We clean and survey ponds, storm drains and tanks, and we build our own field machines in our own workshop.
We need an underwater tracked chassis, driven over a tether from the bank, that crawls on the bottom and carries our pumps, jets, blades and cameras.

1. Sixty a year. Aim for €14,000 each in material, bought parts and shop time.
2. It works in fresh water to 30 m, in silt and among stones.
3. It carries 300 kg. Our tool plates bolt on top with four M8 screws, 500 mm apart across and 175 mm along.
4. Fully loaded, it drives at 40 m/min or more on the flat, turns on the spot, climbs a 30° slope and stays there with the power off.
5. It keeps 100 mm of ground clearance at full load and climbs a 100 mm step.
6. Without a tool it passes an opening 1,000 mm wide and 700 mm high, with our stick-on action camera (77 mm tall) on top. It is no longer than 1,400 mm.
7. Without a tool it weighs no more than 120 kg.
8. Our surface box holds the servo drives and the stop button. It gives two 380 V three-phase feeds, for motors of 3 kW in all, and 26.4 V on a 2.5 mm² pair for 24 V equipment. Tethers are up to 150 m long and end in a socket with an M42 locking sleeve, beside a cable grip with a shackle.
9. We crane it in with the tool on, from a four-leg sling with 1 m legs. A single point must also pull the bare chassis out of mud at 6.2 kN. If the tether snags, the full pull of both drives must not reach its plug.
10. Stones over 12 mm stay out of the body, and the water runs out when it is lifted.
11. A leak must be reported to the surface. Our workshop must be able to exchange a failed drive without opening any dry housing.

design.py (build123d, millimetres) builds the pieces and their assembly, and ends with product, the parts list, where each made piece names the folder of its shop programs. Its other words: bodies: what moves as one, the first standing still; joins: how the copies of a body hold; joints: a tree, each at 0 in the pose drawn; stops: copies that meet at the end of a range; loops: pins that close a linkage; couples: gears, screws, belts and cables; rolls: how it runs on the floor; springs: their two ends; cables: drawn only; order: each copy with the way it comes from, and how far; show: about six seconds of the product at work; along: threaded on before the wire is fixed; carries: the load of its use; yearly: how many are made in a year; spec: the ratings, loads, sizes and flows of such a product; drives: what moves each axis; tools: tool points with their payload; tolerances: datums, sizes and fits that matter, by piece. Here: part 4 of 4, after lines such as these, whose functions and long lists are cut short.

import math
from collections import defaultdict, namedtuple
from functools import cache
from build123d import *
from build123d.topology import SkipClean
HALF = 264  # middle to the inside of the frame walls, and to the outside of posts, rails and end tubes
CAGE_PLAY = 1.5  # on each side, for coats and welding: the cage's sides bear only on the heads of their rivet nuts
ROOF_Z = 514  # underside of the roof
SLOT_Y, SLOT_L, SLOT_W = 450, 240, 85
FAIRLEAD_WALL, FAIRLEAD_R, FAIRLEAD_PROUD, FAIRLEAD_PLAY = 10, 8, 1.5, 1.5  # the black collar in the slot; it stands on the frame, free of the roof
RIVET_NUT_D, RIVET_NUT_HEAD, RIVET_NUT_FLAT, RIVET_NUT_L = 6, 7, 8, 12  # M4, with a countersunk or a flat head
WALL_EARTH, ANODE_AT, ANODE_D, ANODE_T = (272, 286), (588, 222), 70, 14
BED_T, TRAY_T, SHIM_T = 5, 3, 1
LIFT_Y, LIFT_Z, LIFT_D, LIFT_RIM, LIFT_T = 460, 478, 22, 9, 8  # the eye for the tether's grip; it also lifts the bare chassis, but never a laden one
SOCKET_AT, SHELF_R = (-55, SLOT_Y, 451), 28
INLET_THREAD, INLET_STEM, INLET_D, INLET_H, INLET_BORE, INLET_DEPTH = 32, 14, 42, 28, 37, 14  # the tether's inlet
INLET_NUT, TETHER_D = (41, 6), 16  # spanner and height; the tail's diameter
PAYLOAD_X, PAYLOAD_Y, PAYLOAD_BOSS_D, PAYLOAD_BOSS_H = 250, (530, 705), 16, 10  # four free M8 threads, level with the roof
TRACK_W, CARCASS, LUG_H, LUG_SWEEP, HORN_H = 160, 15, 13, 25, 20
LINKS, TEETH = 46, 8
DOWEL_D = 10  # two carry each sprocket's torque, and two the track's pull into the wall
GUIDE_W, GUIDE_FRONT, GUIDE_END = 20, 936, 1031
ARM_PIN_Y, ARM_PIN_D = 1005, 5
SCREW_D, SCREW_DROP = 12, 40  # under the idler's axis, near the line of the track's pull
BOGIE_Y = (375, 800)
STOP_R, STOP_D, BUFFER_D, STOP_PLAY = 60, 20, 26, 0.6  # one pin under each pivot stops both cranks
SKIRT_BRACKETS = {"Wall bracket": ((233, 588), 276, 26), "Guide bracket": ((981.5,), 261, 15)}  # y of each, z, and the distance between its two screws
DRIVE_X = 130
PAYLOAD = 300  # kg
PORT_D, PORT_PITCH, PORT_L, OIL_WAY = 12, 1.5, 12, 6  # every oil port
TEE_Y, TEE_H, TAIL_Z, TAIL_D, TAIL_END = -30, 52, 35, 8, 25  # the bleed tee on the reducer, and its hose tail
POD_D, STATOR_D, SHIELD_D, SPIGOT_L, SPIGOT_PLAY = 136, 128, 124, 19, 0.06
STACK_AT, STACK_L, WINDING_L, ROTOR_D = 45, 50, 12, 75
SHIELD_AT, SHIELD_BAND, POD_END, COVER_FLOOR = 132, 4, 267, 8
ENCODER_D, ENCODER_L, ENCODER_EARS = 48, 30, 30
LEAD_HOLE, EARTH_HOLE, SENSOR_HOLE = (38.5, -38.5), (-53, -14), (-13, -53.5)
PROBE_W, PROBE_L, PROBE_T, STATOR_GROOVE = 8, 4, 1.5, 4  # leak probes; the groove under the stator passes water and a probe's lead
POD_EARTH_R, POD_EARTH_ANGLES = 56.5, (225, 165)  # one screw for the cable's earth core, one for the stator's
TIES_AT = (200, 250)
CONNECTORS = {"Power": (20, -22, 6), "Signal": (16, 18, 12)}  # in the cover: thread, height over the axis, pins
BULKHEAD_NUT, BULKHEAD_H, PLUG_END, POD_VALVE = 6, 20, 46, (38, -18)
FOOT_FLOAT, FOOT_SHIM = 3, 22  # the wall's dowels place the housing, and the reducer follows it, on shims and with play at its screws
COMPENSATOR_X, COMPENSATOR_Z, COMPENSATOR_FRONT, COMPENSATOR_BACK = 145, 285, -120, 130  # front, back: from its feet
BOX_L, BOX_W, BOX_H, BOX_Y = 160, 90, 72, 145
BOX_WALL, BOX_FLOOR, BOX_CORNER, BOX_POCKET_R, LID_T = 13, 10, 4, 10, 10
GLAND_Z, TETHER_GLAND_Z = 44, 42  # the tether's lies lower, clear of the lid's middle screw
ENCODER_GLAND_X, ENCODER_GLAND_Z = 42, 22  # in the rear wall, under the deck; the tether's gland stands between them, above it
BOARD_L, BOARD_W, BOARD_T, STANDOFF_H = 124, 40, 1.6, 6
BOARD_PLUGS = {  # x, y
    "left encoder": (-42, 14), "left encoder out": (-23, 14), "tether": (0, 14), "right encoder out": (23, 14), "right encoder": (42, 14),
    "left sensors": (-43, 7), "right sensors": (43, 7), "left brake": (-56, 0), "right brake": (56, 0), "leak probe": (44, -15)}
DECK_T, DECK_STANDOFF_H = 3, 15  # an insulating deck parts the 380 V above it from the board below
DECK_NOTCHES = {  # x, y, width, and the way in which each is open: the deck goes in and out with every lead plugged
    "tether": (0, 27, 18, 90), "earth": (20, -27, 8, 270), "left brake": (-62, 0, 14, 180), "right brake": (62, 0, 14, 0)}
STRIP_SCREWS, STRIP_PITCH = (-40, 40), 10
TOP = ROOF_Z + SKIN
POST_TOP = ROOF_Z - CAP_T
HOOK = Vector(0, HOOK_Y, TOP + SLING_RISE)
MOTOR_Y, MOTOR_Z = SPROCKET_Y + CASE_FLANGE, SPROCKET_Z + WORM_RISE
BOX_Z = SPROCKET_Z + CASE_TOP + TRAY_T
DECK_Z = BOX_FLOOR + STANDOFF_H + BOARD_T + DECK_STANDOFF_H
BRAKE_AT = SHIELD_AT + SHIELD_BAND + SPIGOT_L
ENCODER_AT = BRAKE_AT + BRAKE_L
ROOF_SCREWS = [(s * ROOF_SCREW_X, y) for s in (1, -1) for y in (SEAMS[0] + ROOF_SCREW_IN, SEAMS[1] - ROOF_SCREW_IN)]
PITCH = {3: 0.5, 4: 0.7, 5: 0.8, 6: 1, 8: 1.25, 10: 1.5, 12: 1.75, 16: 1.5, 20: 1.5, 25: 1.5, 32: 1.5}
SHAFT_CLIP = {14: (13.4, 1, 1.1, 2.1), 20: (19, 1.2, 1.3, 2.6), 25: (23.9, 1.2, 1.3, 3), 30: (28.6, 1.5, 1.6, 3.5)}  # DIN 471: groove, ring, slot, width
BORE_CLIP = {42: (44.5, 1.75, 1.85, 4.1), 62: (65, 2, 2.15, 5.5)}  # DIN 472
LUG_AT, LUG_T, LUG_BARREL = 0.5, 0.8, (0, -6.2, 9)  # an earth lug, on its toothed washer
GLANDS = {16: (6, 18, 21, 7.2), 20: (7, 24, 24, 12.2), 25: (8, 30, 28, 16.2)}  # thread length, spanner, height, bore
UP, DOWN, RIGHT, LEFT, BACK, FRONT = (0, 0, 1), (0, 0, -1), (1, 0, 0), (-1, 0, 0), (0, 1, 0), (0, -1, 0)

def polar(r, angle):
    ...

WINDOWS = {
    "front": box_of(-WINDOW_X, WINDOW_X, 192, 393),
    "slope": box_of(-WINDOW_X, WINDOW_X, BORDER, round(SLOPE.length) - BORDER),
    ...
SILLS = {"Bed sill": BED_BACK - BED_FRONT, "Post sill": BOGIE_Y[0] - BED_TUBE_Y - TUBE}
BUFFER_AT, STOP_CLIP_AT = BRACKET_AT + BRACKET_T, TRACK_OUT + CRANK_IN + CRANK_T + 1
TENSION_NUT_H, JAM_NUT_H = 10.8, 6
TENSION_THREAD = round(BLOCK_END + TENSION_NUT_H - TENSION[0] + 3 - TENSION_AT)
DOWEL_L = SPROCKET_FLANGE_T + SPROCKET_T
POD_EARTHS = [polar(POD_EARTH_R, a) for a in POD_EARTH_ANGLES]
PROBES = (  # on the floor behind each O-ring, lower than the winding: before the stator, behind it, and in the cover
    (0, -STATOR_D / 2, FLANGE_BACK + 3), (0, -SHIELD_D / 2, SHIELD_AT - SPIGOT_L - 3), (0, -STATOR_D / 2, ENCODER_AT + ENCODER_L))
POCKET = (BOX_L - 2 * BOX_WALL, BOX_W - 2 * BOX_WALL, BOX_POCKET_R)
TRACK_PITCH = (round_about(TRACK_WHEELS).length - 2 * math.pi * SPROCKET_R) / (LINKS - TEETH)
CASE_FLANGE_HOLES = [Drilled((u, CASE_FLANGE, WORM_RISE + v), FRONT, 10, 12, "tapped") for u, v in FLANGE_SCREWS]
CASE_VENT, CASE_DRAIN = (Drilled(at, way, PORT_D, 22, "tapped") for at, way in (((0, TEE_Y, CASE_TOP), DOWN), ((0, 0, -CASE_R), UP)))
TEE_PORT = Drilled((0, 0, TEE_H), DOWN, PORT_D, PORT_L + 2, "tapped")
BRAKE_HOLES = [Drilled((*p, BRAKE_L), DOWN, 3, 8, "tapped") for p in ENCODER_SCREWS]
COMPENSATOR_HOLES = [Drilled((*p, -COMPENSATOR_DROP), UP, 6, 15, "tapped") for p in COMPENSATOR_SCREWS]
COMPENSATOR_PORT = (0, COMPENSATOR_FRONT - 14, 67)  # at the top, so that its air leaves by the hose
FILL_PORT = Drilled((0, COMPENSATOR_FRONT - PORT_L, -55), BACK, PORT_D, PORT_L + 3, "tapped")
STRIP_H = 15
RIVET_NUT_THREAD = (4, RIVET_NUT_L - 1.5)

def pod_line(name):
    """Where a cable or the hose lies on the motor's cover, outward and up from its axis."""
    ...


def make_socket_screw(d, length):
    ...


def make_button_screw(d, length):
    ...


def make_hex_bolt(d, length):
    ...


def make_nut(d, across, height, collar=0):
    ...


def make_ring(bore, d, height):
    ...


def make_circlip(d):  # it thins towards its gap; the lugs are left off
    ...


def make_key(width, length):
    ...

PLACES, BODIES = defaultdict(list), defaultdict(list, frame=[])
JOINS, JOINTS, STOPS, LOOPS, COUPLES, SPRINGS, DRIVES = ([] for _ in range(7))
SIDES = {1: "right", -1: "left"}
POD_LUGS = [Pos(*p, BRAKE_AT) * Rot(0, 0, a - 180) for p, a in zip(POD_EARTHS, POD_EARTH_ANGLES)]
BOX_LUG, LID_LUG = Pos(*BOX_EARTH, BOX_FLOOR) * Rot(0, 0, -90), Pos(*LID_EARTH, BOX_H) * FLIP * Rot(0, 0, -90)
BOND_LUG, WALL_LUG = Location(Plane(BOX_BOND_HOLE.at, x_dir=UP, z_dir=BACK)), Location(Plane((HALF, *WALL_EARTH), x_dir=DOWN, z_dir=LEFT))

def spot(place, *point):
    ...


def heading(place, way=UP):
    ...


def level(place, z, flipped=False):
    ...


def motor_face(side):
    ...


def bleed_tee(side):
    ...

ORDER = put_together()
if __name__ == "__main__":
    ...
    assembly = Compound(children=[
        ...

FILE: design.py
        *[place * make_circlip(14) for place in PLACES["Circlip 14"]],  # Circlip 14
        *[place * make_circlip(20) for place in PLACES["Circlip 20"]],  # Circlip 20
        *[place * make_circlip(25) for place in PLACES["Circlip 25"]],  # Circlip 25
        *[place * make_circlip(30) for place in PLACES["Circlip 30"]],  # Circlip 30
        *[place * make_circlip(42) for place in PLACES["Bore circlip 42"]],  # Bore circlip 42
        *[place * make_circlip(62) for place in PLACES["Bore circlip 62"]],  # Bore circlip 62
        *[place * make_key(5, 16) for place in PLACES["Key 5x16"]],  # Key 5x16
        *[place * make_key(8, 40) for place in PLACES["Key 8x40"]],  # Key 8x40
        *[place * make_key(8, 63) for place in PLACES["Key 8x63"]],  # Key 8x63
        *[place * make_socket_screw(3, 6) for place in PLACES["Cap screw M3x6"]],  # Cap screw M3x6
        *[place * make_socket_screw(3, 12) for place in PLACES["Cap screw M3x12"]],  # Cap screw M3x12
        *[place * make_socket_screw(4, 20) for place in PLACES["Cap screw M4x20"]],  # Cap screw M4x20
        *[place * make_socket_screw(5, 60) for place in PLACES["Cap screw M5x60"]],  # Cap screw M5x60
        *[place * make_socket_screw(6, 16) for place in PLACES["Cap screw M6x16"]],  # Cap screw M6x16
        *[place * make_socket_screw(8, 16) for place in PLACES["Cap screw M8x16"]],  # Cap screw M8x16
        *[place * make_socket_screw(8, 20) for place in PLACES["Cap screw M8x20"]],  # Cap screw M8x20
        *[place * make_socket_screw(8, 30) for place in PLACES["Cap screw M8x30"]],  # Cap screw M8x30
        *[place * make_socket_screw(10, 20) for place in PLACES["Cap screw M10x20"]],  # Cap screw M10x20
        *[place * make_button_screw(4, 6) for place in PLACES["Button screw M4x6"]],  # Button screw M4x6
        *[place * make_button_screw(4, 10) for place in PLACES["Button screw M4x10"]],  # Button screw M4x10
        *[place * make_button_screw(4, 12) for place in PLACES["Button screw M4x12"]],  # Button screw M4x12
        *[place * make_button_screw(5, 12) for place in PLACES["Button screw M5x12"]],  # Button screw M5x12
        *[place * make_button_screw(8, 10) for place in PLACES["Button screw M8x10"]],  # Button screw M8x10
        *[place * make_hex_bolt(8, 16) for place in PLACES["Hexagon bolt M8x16"]],  # Hexagon bolt M8x16
        *[place * make_hex_bolt(10, 20) for place in PLACES["Hexagon bolt M10x20"]],  # Hexagon bolt M10x20
        *[place * make_hex_bolt(10, 35) for place in PLACES["Hexagon bolt M10x35"]],  # Hexagon bolt M10x35
        *[place * make_ring(4.3, 8, LUG_AT) for place in PLACES["Lock washer"]],  # Lock washer
        *[place * make_ring(5.3, 10, 0.6) for place in PLACES["Lock washer M5"]],  # Lock washer M5
        *[place * make_ring(11, 34, 3) for place in PLACES["Hub washer"]],  # Hub washer
        *[place * make_ring(10.5, 20, 2) for place in PLACES["Washer M10"]],  # Washer M10
        *[place * make_nut(10, 16, 8.4, 3) for place in PLACES["Lock nut M10"]],  # Lock nut M10
        *[place * make_ring(8.4, 16, 1.6) for place in PLACES["Washer M8"]],  # Washer M8
        *[place * make_ring(25, 35, SHIM_T) for place in PLACES["Pivot shim"]],  # Pivot shim
        *[place * make_nut(8, 13, 6.8, 2.4) for place in PLACES["Lock nut M8"]],  # Lock nut M8
        *[place * make_nut(3, 5.5, 2.4) for place in PLACES["Nut M3"]],  # Nut M3
        *[place * make_nut(10, 16, 5) for place in PLACES["Jam nut M10"]],  # Jam nut M10
        *[place * make_nut(SCREW_D, 18, JAM_NUT_H) for place in PLACES["Jam nut M12"]],  # Jam nut M12
        *[place * make_nut(SCREW_D, 18, TENSION_NUT_H) for place in PLACES["Tension nut"]],  # Tension nut
        *[place * make_nut(INLET_THREAD, *INLET_NUT) for place in PLACES["Socket nut"]],  # Socket nut
    ])

RED, BLACK, STEEL, BRIGHT, EARTH = "#e8202c paint", "black paint", "stainless steel", "aluminium", "green and yellow plastic"
MADE = (  # material, finish, pieces
    ("structural steel S355", RED, (
        "Frame wall", "Cross tube", "End tube", *SILLS, "Drive bed", "Compensator tray", "Idler beam", "Post", "Post cap", "Top rail", "Lifting bridge", "Socket shelf",
        "Fairlead arm", "Roof bearer")),
    ("aluminium 5052-H32", RED, (
        "Front hood", "Front cheek", "Rear hood", "Rear cheek", "Corner facet", "Side frame", "Roof", *(f"{window.capitalize()} mesh" for window in WINDOWS), "Belly guard", "Side plate")),
    ("aluminium 5052-H32", BRIGHT, ("Box tray",)),
    ("structural steel S355", BLACK, ("Lifting eye", *SKIRT_BRACKETS, "Stop bracket", "Stop pin", "Crank plate", "Pivot hub", "Sprocket hub")),
    ("wear steel 450 HB", BLACK, ("Sprocket",)),
    ("stainless steel 316", BLACK, ("Idler guide", "Tension block", "Idler arm", "Wheel boss")),  # their bores, thread and slide stay bare
    ("stainless steel 316", STEEL, ("Pivot shaft", "Roller axle", "Tension screw")),  # cold-drawn bar
    ("stainless steel 420", STEEL, ("Rotor shaft", "Output shaft", "Wheel axle")),  # heat-treated bar as for pumps in fresh water; the seals' tracks are hardened and ground
    ("HDPE", "black plastic", ("Wheel disc", "Carrier roller")),  # UHMW polyethylene
    ("PA12", "black plastic", ("Guide liner",)),
    ("PC V0", "clear", ("Terminal deck",)),
    ("aluminium 6061-T6", BLACK, ("Wheel hub", "Wheel cap", "Strut cup", "Strut rod", "Bearing housing", "Fairlead")),
    ("aluminium 6061-T6", BRIGHT, ("Motor flange", "Stator housing", "Bearing shield", "Motor cover", "Junction box", "Box lid")),
    ("spring steel", BLACK, ("Front spring", "Rear spring")),
    ("FR4", "green plastic", ("Junction board",)),
)


def thread(male, d, start, way, length, pitch=None):
    return {"male": male, "d": d, "pitch": pitch or PITCH[d], "from": start, "to": list(Vector(start) + Vector(way) * length)}


def tapped(holes, pitch=None):
    return [thread(False, hole.d, hole.at, hole.along, hole.depth, pitch) for hole in holes]


def bought(name, material, finish, grams=None, threads=None):
    return {key: value for key, value in (("bought", name), ("material", material), ("finish", finish), ("grams", grams), ("threads", threads)) if value}


REDUCER = "worm gearbox, size 75 reducer 15:1, IEC 90 B5 input, with closed hub cover, vent and drain ports; its oil is filled after fitting"
MOTOR = "frameless AC servo motor 128 x 50, 380 V 1.5 kW 1500 rpm, with thermal protector, and a groove and an earth lead on its core"
BRAKE = "spring-applied brake 8 N m, 24 V 25 W, bore 14, 103 x 50, flange"
ENCODER = "hollow-shaft servo encoder 2500 ppr with U V W commutation tracks for 10 poles, wire-saving, 5 V line driver, with clamp hub"
COMPENSATOR = "oil compensator 1 l, 0.3 bar at half stroke, with hose tail and fill port"
RATINGS = {"Power": "600 V 10 A, earth leading", "Signal": "60 V 2 A, shielded"}
CAMERA = "self-powered action camera in a sealed 40 m housing, with adhesive mount"
PIECES = {name: {"folder": name.lower().replace(" ", "_"), "material": material, "finish": finish} for material, finish, names in MADE for name in names}
PIECES["Tension screw"]["threads"] = [thread(True, SCREW_D, (0, 0, 0), UP, TENSION_THREAD)]
PORT_STUD = [thread(True, PORT_D, (0, 0, 0), DOWN, PORT_L, PORT_PITCH)]
PIECES |= {
    "Track": bought(f"rubber track {TRACK_W} x {TRACK_PITCH:.0f} x {LINKS}", "rubber", "black rubber", 11500),  # 7.6 l of rubber at 1.15, 46 links of 50 g, 450 g of cords
    "Reducer case": bought(REDUCER, "aluminium A380", BRIGHT, 4600, tapped(CASE_FLANGE_HOLES) + tapped([CASE_VENT, CASE_DRAIN], PORT_PITCH)),
    "Reducer cap": bought(REDUCER, "rubber NBR", "black rubber", 30),
    "Reducer cover": bought(REDUCER, "aluminium A380", BRIGHT, 50),
    "Worm": bought(REDUCER, "case-hardening steel 16MnCr5", "steel", 1400),
    "Worm wheel": bought(REDUCER, "phosphor bronze", "bronze", 2500),
    "Stator": bought(MOTOR, "electrical steel M400-50A", "steel", 2250),
    "Winding head": bought(MOTOR, "copper", "copper", 375),
    "Rotor": bought(MOTOR, "steel", "steel", 1100),
    "Brake": bought(BRAKE, "steel", "blackened steel", 1790, tapped(BRAKE_HOLES)),
    "Brake disc": bought(BRAKE, "steel", "steel", 145),
    "Encoder": bought(ENCODER, "aluminium", "black plastic", 90),
    "Encoder hub": bought(ENCODER, "brass", "brass", 30),
    "Compensator": bought(COMPENSATOR, "acetal (POM)", "dark grey plastic", 1270, tapped(COMPENSATOR_HOLES)),  # can 640, spring and bladder 200, oil 430
    "Compensator cover": bought(COMPENSATOR, "aluminium", BRIGHT, 320, tapped([FILL_PORT], PORT_PITCH)),
    "Bleed tee": bought("adjustable run tee M12 x 1.5, male and female, with O-ring and 8 mm hose tail, anodised", "aluminium", BRIGHT, None, PORT_STUD + tapped([TEE_PORT], PORT_PITCH)),
    "Oil plug": bought("screw plug DIN908 M12x1.5 with captive NBR seal, A4", "stainless steel 316", STEEL, None, PORT_STUD),
    "Fill valve": bought("self-closing oil fill nipple M12 x 1.5 with O-ring and sealing cap, A4", "stainless steel 316", STEEL, 30, PORT_STUD),
    "Leak probe": bought(f"self-adhesive leak probe {PROBE_W} x {PROBE_L}, two gold electrodes, with sleeved PTFE leads", "FR4", "green plastic"),
    **{f"{name} bulkhead": bought(f"wet-mate male bulkhead connector M{d} x 1.5 with O-ring and pigtails, keyed, {pins} pins {RATINGS[name]}", "stainless steel 316", STEEL, 3 * d,
                                  [thread(True, d, (0, 0, 0), DOWN, COVER_FLOOR), thread(True, d, (0, 0, BULKHEAD_NUT), UP, BULKHEAD_H - BULKHEAD_NUT)]) for name, (d, _, pins) in CONNECTORS.items()},
    **{f"{name} plug": bought(f"wet-mate female connector plug, moulded on its cable, with locking sleeve M{d} x 1.5, {pins} contacts {RATINGS[name]}", "rubber CR", "black rubber", 1.5 * d,
                              [thread(False, d, (0, 0, BULKHEAD_NUT + 2), UP, BULKHEAD_H - BULKHEAD_NUT - 2)]) for name, (d, _, pins) in CONNECTORS.items()},
    "Camera mount": bought(CAMERA, "PC", "black plastic", 15),
    "Camera case": bought(CAMERA, "PC", "clear", 30),
    "Camera": bought(CAMERA, "ABS", "grey plastic", 70),
    "Camera latch": bought(CAMERA, "PC", "black plastic", 4),
    "Tether inlet": bought(  # the insulating insert isn't drawn apart from shell and pins
        f"wet-mate male inlet M{INLET_THREAD} x 1.5 with locking thread M{INLET_D} and moulded tail, 9 power pins 600 V 10 A with the leading earth pin bonded to the shell, 14 signal and 2 pilot pins",
        "stainless steel 316", STEEL, 250, [thread(True, INLET_THREAD, (0, 0, 0), DOWN, INLET_STEM)]),
    "Anode": bought(f"disc anode {ANODE_D} x {ANODE_T}, aluminium-zinc-indium", "aluminium", BRIGHT),
    "Payload boss": bought(f"round weld nut M8, {PAYLOAD_BOSS_D} x {PAYLOAD_BOSS_H}, A4", "stainless steel 316", RED, None, [thread(False, 8, (0, 0, 0), UP, PAYLOAD_BOSS_H)]),
    "Spring pin": bought(f"slotted spring pin ISO 8752 {ARM_PIN_D} x {GUIDE_W}, stainless", "stainless spring steel 301", STEEL),
    "Dowel pin": {"bought": f"ISO2338 {DOWEL_D}x{DOWEL_L}", "material": "stainless steel 316", "finish": STEEL},
    "Foot shim": bought(f"slotted alignment shim {FOOT_SHIM} x {FOOT_SHIM} for M10, 0.2 to 2 thick as gauged, A4", "stainless steel 316", STEEL),
    "Test valve": bought("vacuum test valve M10 with sealing ring", "stainless steel 316", STEEL, 20, [thread(True, 10, (0, 0, 0), DOWN, 7)]),
    "Terminal strip": bought("barrier terminal strip, 7 ways, 600 V 20 A", "PA6", "black plastic", 45),
    **{name: bought(f"hexagon standoff M3 x {h}, male and female", "brass", "brass", None, [thread(True, 3, (0, 0, 0), DOWN, 5), thread(False, 3, (0, 0, h), DOWN, 5.2)])
       for name, h in (("Standoff", STANDOFF_H), ("Deck standoff", DECK_STANDOFF_H))},
    "Earth lug": bought("tinned ring terminal M4 for 1 to 1.5 mm2, earth lug", "copper", "zinc steel"),
    **{name: bought(f"serrated lock washer DIN 6798 A {bore}, A4", "stainless steel 316", STEEL) for name, bore in (("Lock washer", 4.3), ("Lock washer M5", 5.3))},
    "Lid seal": bought("O-ring 124 x 2, NBR", "rubber NBR", "black rubber"),
    **{f"O-ring {bore}": {"bought": f"ORING {bore}x{cord}"} for bore, cord in ((62, 2), (119, 3), (123, 3), (140, 2))},
    "Shoulder screw": bought("shoulder screw ISO 7379 12 x 16, M10, A4-80", "stainless steel 316", STEEL, None, [thread(True, 10, (0, 0, 0), DOWN, 16)]),
    **{name: bought(f"blind rivet nut M4, {head}, closed end, A4", "stainless steel 316", STEEL, None,
                    [thread(False, 4, (0, 0, -RIVET_NUT_THREAD[0]), DOWN, RIVET_NUT_THREAD[1] - RIVET_NUT_THREAD[0])])
       for name, head in (("Rivet nut", "small countersunk head"), ("Flat rivet nut", f"flat head {RIVET_NUT_FLAT} x {CAGE_PLAY} with its seal"))},
    "Wave washer": bought("wave spring washer 42 x 51 x 0.5, free height 3.5", "spring steel", "blackened steel") | {"flexible": True},
    "Cable tie": bought("cable tie 7.6 x 550, nylon, 540 N", "PA6", "black plastic"),
    "Pivot shim": bought(f"shim ring 25 x 35 x {SHIM_T}, DIN 988, A4", "stainless steel 316", STEEL),
    "Pivot bush": bought("flanged plain bush 25 x 28 x 16.5, flange 35, plastic", "acetal (POM)", "dark grey plastic"),
    "Strut bush": bought("flanged plain bush 12 x 14 x 15, flange 20, plastic", "acetal (POM)", "dark grey plastic"),
    "Stop buffer": bought(f"polyurethane buffer sleeve {STOP_D} x {BUFFER_D} x {STOP_CLIP_AT - BUFFER_AT}, 90 Shore A", "TPU", "black rubber"),
    "Hub washer": bought("washer DIN 440 M10, 34 x 3, A4", "stainless steel 316", STEEL),
    "Socket nut": bought(f"gland lock nut M{INLET_THREAD} x 1.5, {INLET_NUT[0]} across flats, A4", "stainless steel 316", STEEL, None, [thread(False, INLET_THREAD, (0, 0, 0), UP, INLET_NUT[1])]),
    **{f"Gland M{d}": bought(f"cable gland M{d} x 1.5 with O-ring, IP68 5 bar, stainless", "stainless steel 316", STEEL, None, [thread(True, d, (0, 0, 0), DOWN, GLANDS[d][0])]) for d in GLANDS},
    **{f"Bearing {n} {ring} ring": {"bought": f"BEARING {n}"} for n in (6204, 6205) for ring in ("inner", "outer")},
    **{f"Bearing 6004 {ring} ring": bought("stainless ball bearing S6004-2RS, 20 x 42 x 12", "stainless steel 420", STEEL, grams) for ring, grams in (("inner", 24), ("outer", 45))},
    **{f"Bearing 6206 {ring} ring": bought("ball bearing 6206, open, 30 x 62 x 16", "bearing steel 100Cr6", "steel", grams) for ring, grams in (("inner", 70), ("outer", 130))},
    **{name: bought(f"rotary shaft seal {size} x 7, pressure type 5 bar with dust lip, stainless spring, nbr", "rubber NBR", "black rubber") for name, size in (
        ("Rotor seal", "25 x 40"), ("Output outer seal", "35 x 62"), ("Wheel seal 42", "20 x 42"))},
    **{f"Circlip {d}": bought(f"shaft circlip DIN 471 {d} x {size[1]}, stainless", "stainless spring steel 301", STEEL) | {"flexible": True} for d, size in SHAFT_CLIP.items()},
    **{f"Bore circlip {d}": bought(f"bore circlip DIN 472 {d} x {size[1]}, stainless", "stainless spring steel 301", STEEL) | {"flexible": True} for d, size in BORE_CLIP.items()},
    **{name: bought(f"parallel key DIN6885 A {name[4]} x {min(int(name[4]), 7)} x {name[6:]}, A4", "stainless steel 316", STEEL) for name in PLACES if name.startswith("Key")},
    **{name: {"bought": f"{standard} {name.split()[-1]}", "material": "stainless steel 316", "finish": STEEL} for name in PLACES
       for kind, standard in (("Cap screw", "ISO4762"), ("Button screw", "ISO7380"), ("Hexagon bolt", "ISO4017"), ("Washer", "ISO7089"), ("Lock nut", "ISO7040"), ("Jam nut", "ISO4035"), ("Nut", "ISO4032"))
       if name.startswith(kind)},
    **{name: {"bought": f"{standard} M{SCREW_D}", "material": "phosphor bronze", "finish": "bronze"} for name, standard in (("Tension nut", "ISO4032"), ("Jam nut M12", "ISO4035"))},  # they don't gall
}


def cable(d, *stations, finish="black rubber"):
    return {"d": d, "finish": finish, "through": [["frame", list(point), list(way)] for point, way in stations]}


def in_box(x, y, z):
    return x, BOX_Y + y, BOX_Z + z


def plug(name):
    return in_box(*BOARD_PLUGS[name], BOX_FLOOR + STANDOFF_H + BOARD_T + 6)


def through_deck(name, way):
    return [(in_box(*DECK_NOTCHES[name][:2], z), way) for z in (DECK_Z, DECK_Z + DECK_T)[::way[2]]]


def terminal(way, leaving):
    """The two stations of a core that comes down to one of the strip's ways, or leaves it."""
    return [(in_box(way * STRIP_PITCH, -4 if leaving else 4, DECK_Z + DECK_T + z), UP if leaving else DOWN) for z in ((5, STRIP_H) if leaving else (STRIP_H, 5))]


def barrel(place):
    """Where a core enters an earth lug."""
    return spot(level(place, LUG_AT), *LUG_BARREL)


LID_LOOP = ((12, -14, 12, RIGHT), (40, -14, 12, RIGHT), (48, -21, 16, FRONT), (38, -27, 22, LEFT), (-30, -24, 24, LEFT))  # x, y, depth under the lid: slack to lay it aside


def box_leads():
    """The tether's tail, the earth leads of box and lid, the frame's earth strap and the leak probe."""
    base, (sx, sy, sz), outside = Pos(0, BOX_Y, BOX_Z), SOCKET_AT, BOX_W / 2 + 30
    split, probe, bond = (in_box(0, POCKET[1] / 2, TETHER_GLAND_Z), FRONT), plug("leak probe"), barrel(base * BOND_LUG)
    return [
        cable(TETHER_D, ((sx, sy, sz - INLET_STEM), DOWN), ((sx + 30, sy - 75, sz - 95), (0.4, -1, 0)), (in_box(0, outside, TETHER_GLAND_Z), FRONT), split),
        *(cable(2.5, split, *terminal(way, False), finish="black plastic" if way else EARTH) for way in range(-3, 4)),
        cable(2.5, *terminal(0, True), *through_deck("earth", DOWN), (barrel(base * BOX_LUG), DOWN), finish=EARTH),
        cable(2.5, *terminal(0, True), *((in_box(x, y, BOX_H - below), way) for x, y, below, way in LID_LOOP), (barrel(base * LID_LUG), UP), finish=EARTH),
        cable(3, (bond, BACK), ((bond[0] + 12, bond[1] + 7, bond[2]), RIGHT), ((ENCODER_GLAND_X + 16, bond[1] + 7, bond[2]), RIGHT), ((DRIVE_X, bond[1] + 4, bond[2] + 18), RIGHT),
              ((HALF - 45, bond[1] + 4, bond[2]), (1, 0.2, -1)), ((HALF - 22, MOTOR_Y + 2, MOTOR_Z), (0, 1, -1.5)), (barrel(WALL_LUG), RIGHT), finish=EARTH),
        *(cable(3, split, *through_deck("tether", DOWN), (plug(name), (BOARD_PLUGS[name][0], -10, -5)), finish="grey plastic") for name in ("tether", "left encoder out", "right encoder out")),
        cable(2, (probe, UP), ((probe[0] + 6, probe[1] - 6, probe[2] + 4), (1, -1, 0)), (in_box(BOARD_L / 2 - 8, 5 - POCKET[1] / 2, BOX_FLOOR), DOWN)),
    ]

def drive_leads(s):
    """Power and signal cables from the box to a motor's plugs, their cores at both ends, and the oil hose."""
    x, z, end, out = s * DRIVE_X, BOX_Z + GLAND_Z, MOTOR_Y + POD_END, (s, 0, 0)
    in_pod = lambda *point: spot(motor_face(s), *point)
    at_wall, at_gland = ((s * POCKET[0] / 2, BOX_Y, z), out), in_box(s * ENCODER_GLAND_X, POCKET[1] / 2, ENCODER_GLAND_Z)
    (power_plug, power_pins), (signal_plug, signal_pins) = ([(in_pod(0, v, POD_END + at), FRONT) for at in (PLUG_END, -COVER_FLOOR)] for _, v, _ in CONNECTORS.values())
    over_pod, core, winding = MOTOR_Z + POD_D / 2 + 8, polar(SHIELD_D / 2 - 1.2, POD_EARTH_ANGLES[0]), STACK_AT + STACK_L + WINDING_L
    tied = lambda name, way: [((x + s * pod_line(name)[0], y, MOTOR_Z + pod_line(name)[1]), (0, way, 0)) for y in (MOTOR_Y + TIES_AT[0] - 15, end + 24)[::way]]
    port, tail = (s * COMPENSATOR_X, BOGIE_Y[1] + COMPENSATOR_PORT[1], COMPENSATOR_Z + COMPENSATOR_PORT[2]), spot(bleed_tee(s), TAIL_END, 0, TAIL_Z)
    past_encoder = (in_pod(-ENCODER_EARS, -ENCODER_EARS, ENCODER_AT + ENCODER_L + 8), DOWN)
    through_shield = [(in_pod(*SENSOR_HOLE, at), FRONT) for at in (ENCODER_AT + 4, BRAKE_AT, SHIELD_AT - SPIGOT_L)]
    front_probe, rear_probe, cover_probe = (in_pod(u, v + PROBE_T, at) for u, v, at in PROBES)
    return [
        cable(12, at_wall, ((s * (BOX_L / 2 + 28), BOX_Y, z), out), ((x + s * 36, MOTOR_Y - 22, z + 15), BACK), ((x + s * 36, MOTOR_Y + 20, z + 15), BACK), *tied("power", 1),
              ((x + s * 22, end + 50, over_pod - 6), BACK), ((x + s * 11, end + 96, over_pod - 52), (-s * 0.25, 0, -1)), power_plug),
        *(cable(2.5, *terminal(s * way, True), (in_box(s * 52, -4, DECK_Z + DECK_T + STRIP_H + 4), out), at_wall, finish="black plastic" if way else EARTH) for way in range(4)),
        cable(3, (plug(f"{SIDES[s]} brake"), UP), *through_deck(f"{SIDES[s]} brake", UP), at_wall, finish="grey plastic"),
        cable(5, power_pins, (in_pod(*LEAD_HOLE, ENCODER_AT + 4), FRONT), (in_pod(*LEAD_HOLE, BRAKE_AT), FRONT), (in_pod(*LEAD_HOLE, winding), FRONT), finish="black plastic"),
        cable(2.5, power_pins, (in_pod(*POD_EARTHS[0], ENCODER_AT + 4), FRONT), (barrel(motor_face(s) * POD_LUGS[0]), FRONT), finish=EARTH),
        cable(2, (in_pod(*core, STACK_AT + STACK_L), BACK), (in_pod(*core, winding), BACK), (in_pod(*EARTH_HOLE, SHIELD_AT - SPIGOT_L), BACK),
              (in_pod(*EARTH_HOLE, BRAKE_AT + LUG_BARREL[2]), BACK), (barrel(motor_face(s) * POD_LUGS[1]), FRONT), finish=EARTH),
        cable(3, power_pins, (in_pod(12, -38, ENCODER_AT), FRONT), finish="black plastic"),
        cable(7, (at_gland, BACK), (in_box(s * ENCODER_GLAND_X, MOTOR_Y + 20 - BOX_Y, ENCODER_GLAND_Z), BACK), *tied("encoder", 1),
              ((x - s * 43, end + 46, over_pod - 21), BACK), ((x - s * 22, end + 75, over_pod - 40), (s, 0, -0.9)), signal_plug, finish="grey plastic"),
        cable(5, (plug(f"{SIDES[s]} encoder"), BACK), (at_gland, BACK), finish="grey plastic"),
        cable(3, (plug(f"{SIDES[s]} sensors"), UP), (in_box(s * ENCODER_GLAND_X, BOARD_W / 2 - 4, DECK_Z - 3), BACK), (at_gland, BACK), finish="grey plastic"),
        cable(5, signal_pins, (in_pod(0, CONNECTORS["Signal"][1], ENCODER_AT + ENCODER_L), FRONT), finish="grey plastic"),
        cable(2, signal_pins, past_encoder, *through_shield, (in_pod(*SENSOR_HOLE, winding), FRONT), finish="grey plastic"),  # thermostat
        cable(1.5, signal_pins, past_encoder, (cover_probe, DOWN), finish="grey plastic"),
        cable(1.5, (cover_probe, FRONT), *through_shield, (rear_probe, (-1, 0, -1)), finish="grey plastic"),
        cable(1.5, (rear_probe, FRONT), *((in_pod(0, 1 - SHIELD_D / 2, at), FRONT) for at in (STACK_AT + STACK_L, STACK_AT)), (front_probe, FRONT), finish="grey plastic"),
        # the hose rises all the way to the tee; an ear clamp holds each end on its tail
        cable(10, (port, FRONT), *tied("hose", -1), ((x + s * 84, MOTOR_Y, over_pod), FRONT), ((x + s * 70, tail[1] + 60, tail[2] - 1), (-s * 0.4, -1, 0)),
              (tail, heading(bleed_tee(s), LEFT)), finish="clear"),
    ]


product = {
    "name": "Underwater tracked chassis",
    "yearly": 60,
    "pieces": PIECES,
    "bodies": dict(BODIES),
    "joins": JOINS,
    "joints": JOINTS,
    "stops": STOPS,
    "loops": LOOPS,
    "couples": COUPLES,
    "springs": SPRINGS,
    "rolls": {"along": FRONT, "wheels": []},  # on its tracks: no wheel touches the floor
    "drives": DRIVES,
    # Supply, all down the tether from the surface box, which holds the servo drives and the stop button; the button cuts all three feeds.
    # Its contactor closes only through the inlet's bridged pilot pins, so an unplugged tether is dead.
    # 2 x 380 V three-phase, 3.5 A rated and 9 A peak, behind that box's breaker and earth-leakage relay: inlet, tail, terminal strip, power cable, the motor's plug, winding (1 mm2).
    # Earth: the inlet's shell and the strip's middle way; from there to a screw in the junction box, one in its lid and one in each motor.
    # Each stator's core has a lead to a second screw beside that one, and a strap leads on from the box to the frame.
    # 24 V, 3 A: tail, junction board (fused). Its two transistors lift the brakes, 1 A each, through the power cables.
    # The surface box feeds it at 26.4 V, on a pair of 2.5 mm2 in the tether, so that the brakes lift at the end of the longest tether.
    # 5 V, 0.3 A, made on the board: both encoders and the board's controller. The camera records on its own battery, and has no lead.
    # Signals: the encoders' pairs pass through the board to the servo drives. At each power-up they carry U, V and W before A, B and Z,
    # so a drive knows its magnets and makes torque before the brake lifts.
    # Each motor's thermostat and three leak probes share its shielded encoder cable, away from the phases. On the board these and the box's probe
    # pass a suppressor diode and a two-stage filter before the controller, which reports them by RS-485.
    "cables": box_leads() + drive_leads(1) + drive_leads(-1),
    "order": ORDER,
    "tolerances": {"together": [["Frame wall", "Bearing housing"], ["Sprocket hub", "Sprocket"]]},
    "tools": [{"on": "Payload boss-1", "at": [0, sum(PAYLOAD_Y) / 2, POST_TOP + PAYLOAD_BOSS_H], "payload_kg": PAYLOAD}],  # the middle of the payload's base plate, which spans all four bosses
    "carries": [{"on": [f"Payload boss-{k}" for k in range(1, 5)], "newtons": round(9.81 * PAYLOAD)}],
    "show": [{"move": {"right sprocket": 360 * turns, "left sprocket": 360 * turns, "roll": round(turns * TEETH * TRACK_PITCH)}, "seconds": 3} for turns in (1.25, 0)],
    "spec": {
        "size": [1220, 890, None],
        "grams": 120000, "volts": 380, "watts": 3000, "ip": 68,
        "loads": [
            *({"joint": drive["joint"], "newton_metres": drive["rated"]} for drive in DRIVES),
            # 1.5 times chassis and payload, on either diagonal pair of the sling's four legs
            *({"on": f"Post cap-{k}", "newtons": 3400, "way": list((HOOK - Vector(*p, TOP)).normalized()), "at": [*p, ROOF_Z]} for k, p in enumerate(ROOF_SCREWS, 1) if k in (1, 4)),
            {"on": "Lifting eye-1", "newtons": 6200, "way": UP, "at": [0, LIFT_Y, LIFT_Z + LIFT_D / 2]},  # the bare chassis, torn out of the mud
            # both drives against a snagged tether: at the eye, and where its strop breaks over the fairlead, behind and ahead
            {"on": "Lifting eye-1", "newtons": 3300, "way": FRONT, "at": [0, LIFT_Y - LIFT_D / 2, LIFT_Z]},
            *({"on": "Fairlead-1", "newtons": newtons, "way": [0, s * lean, -1], "at": [0, SLOT_Y + s * (SLOT_W - FAIRLEAD_WALL) / 2, TOP]} for s, newtons, lean in ((1, 3050, 0.5), (-1, 2150, 0.35)))],
        "mates": [[f"Post cap-{k}", "M8"] for k in range(1, 5)]},
}
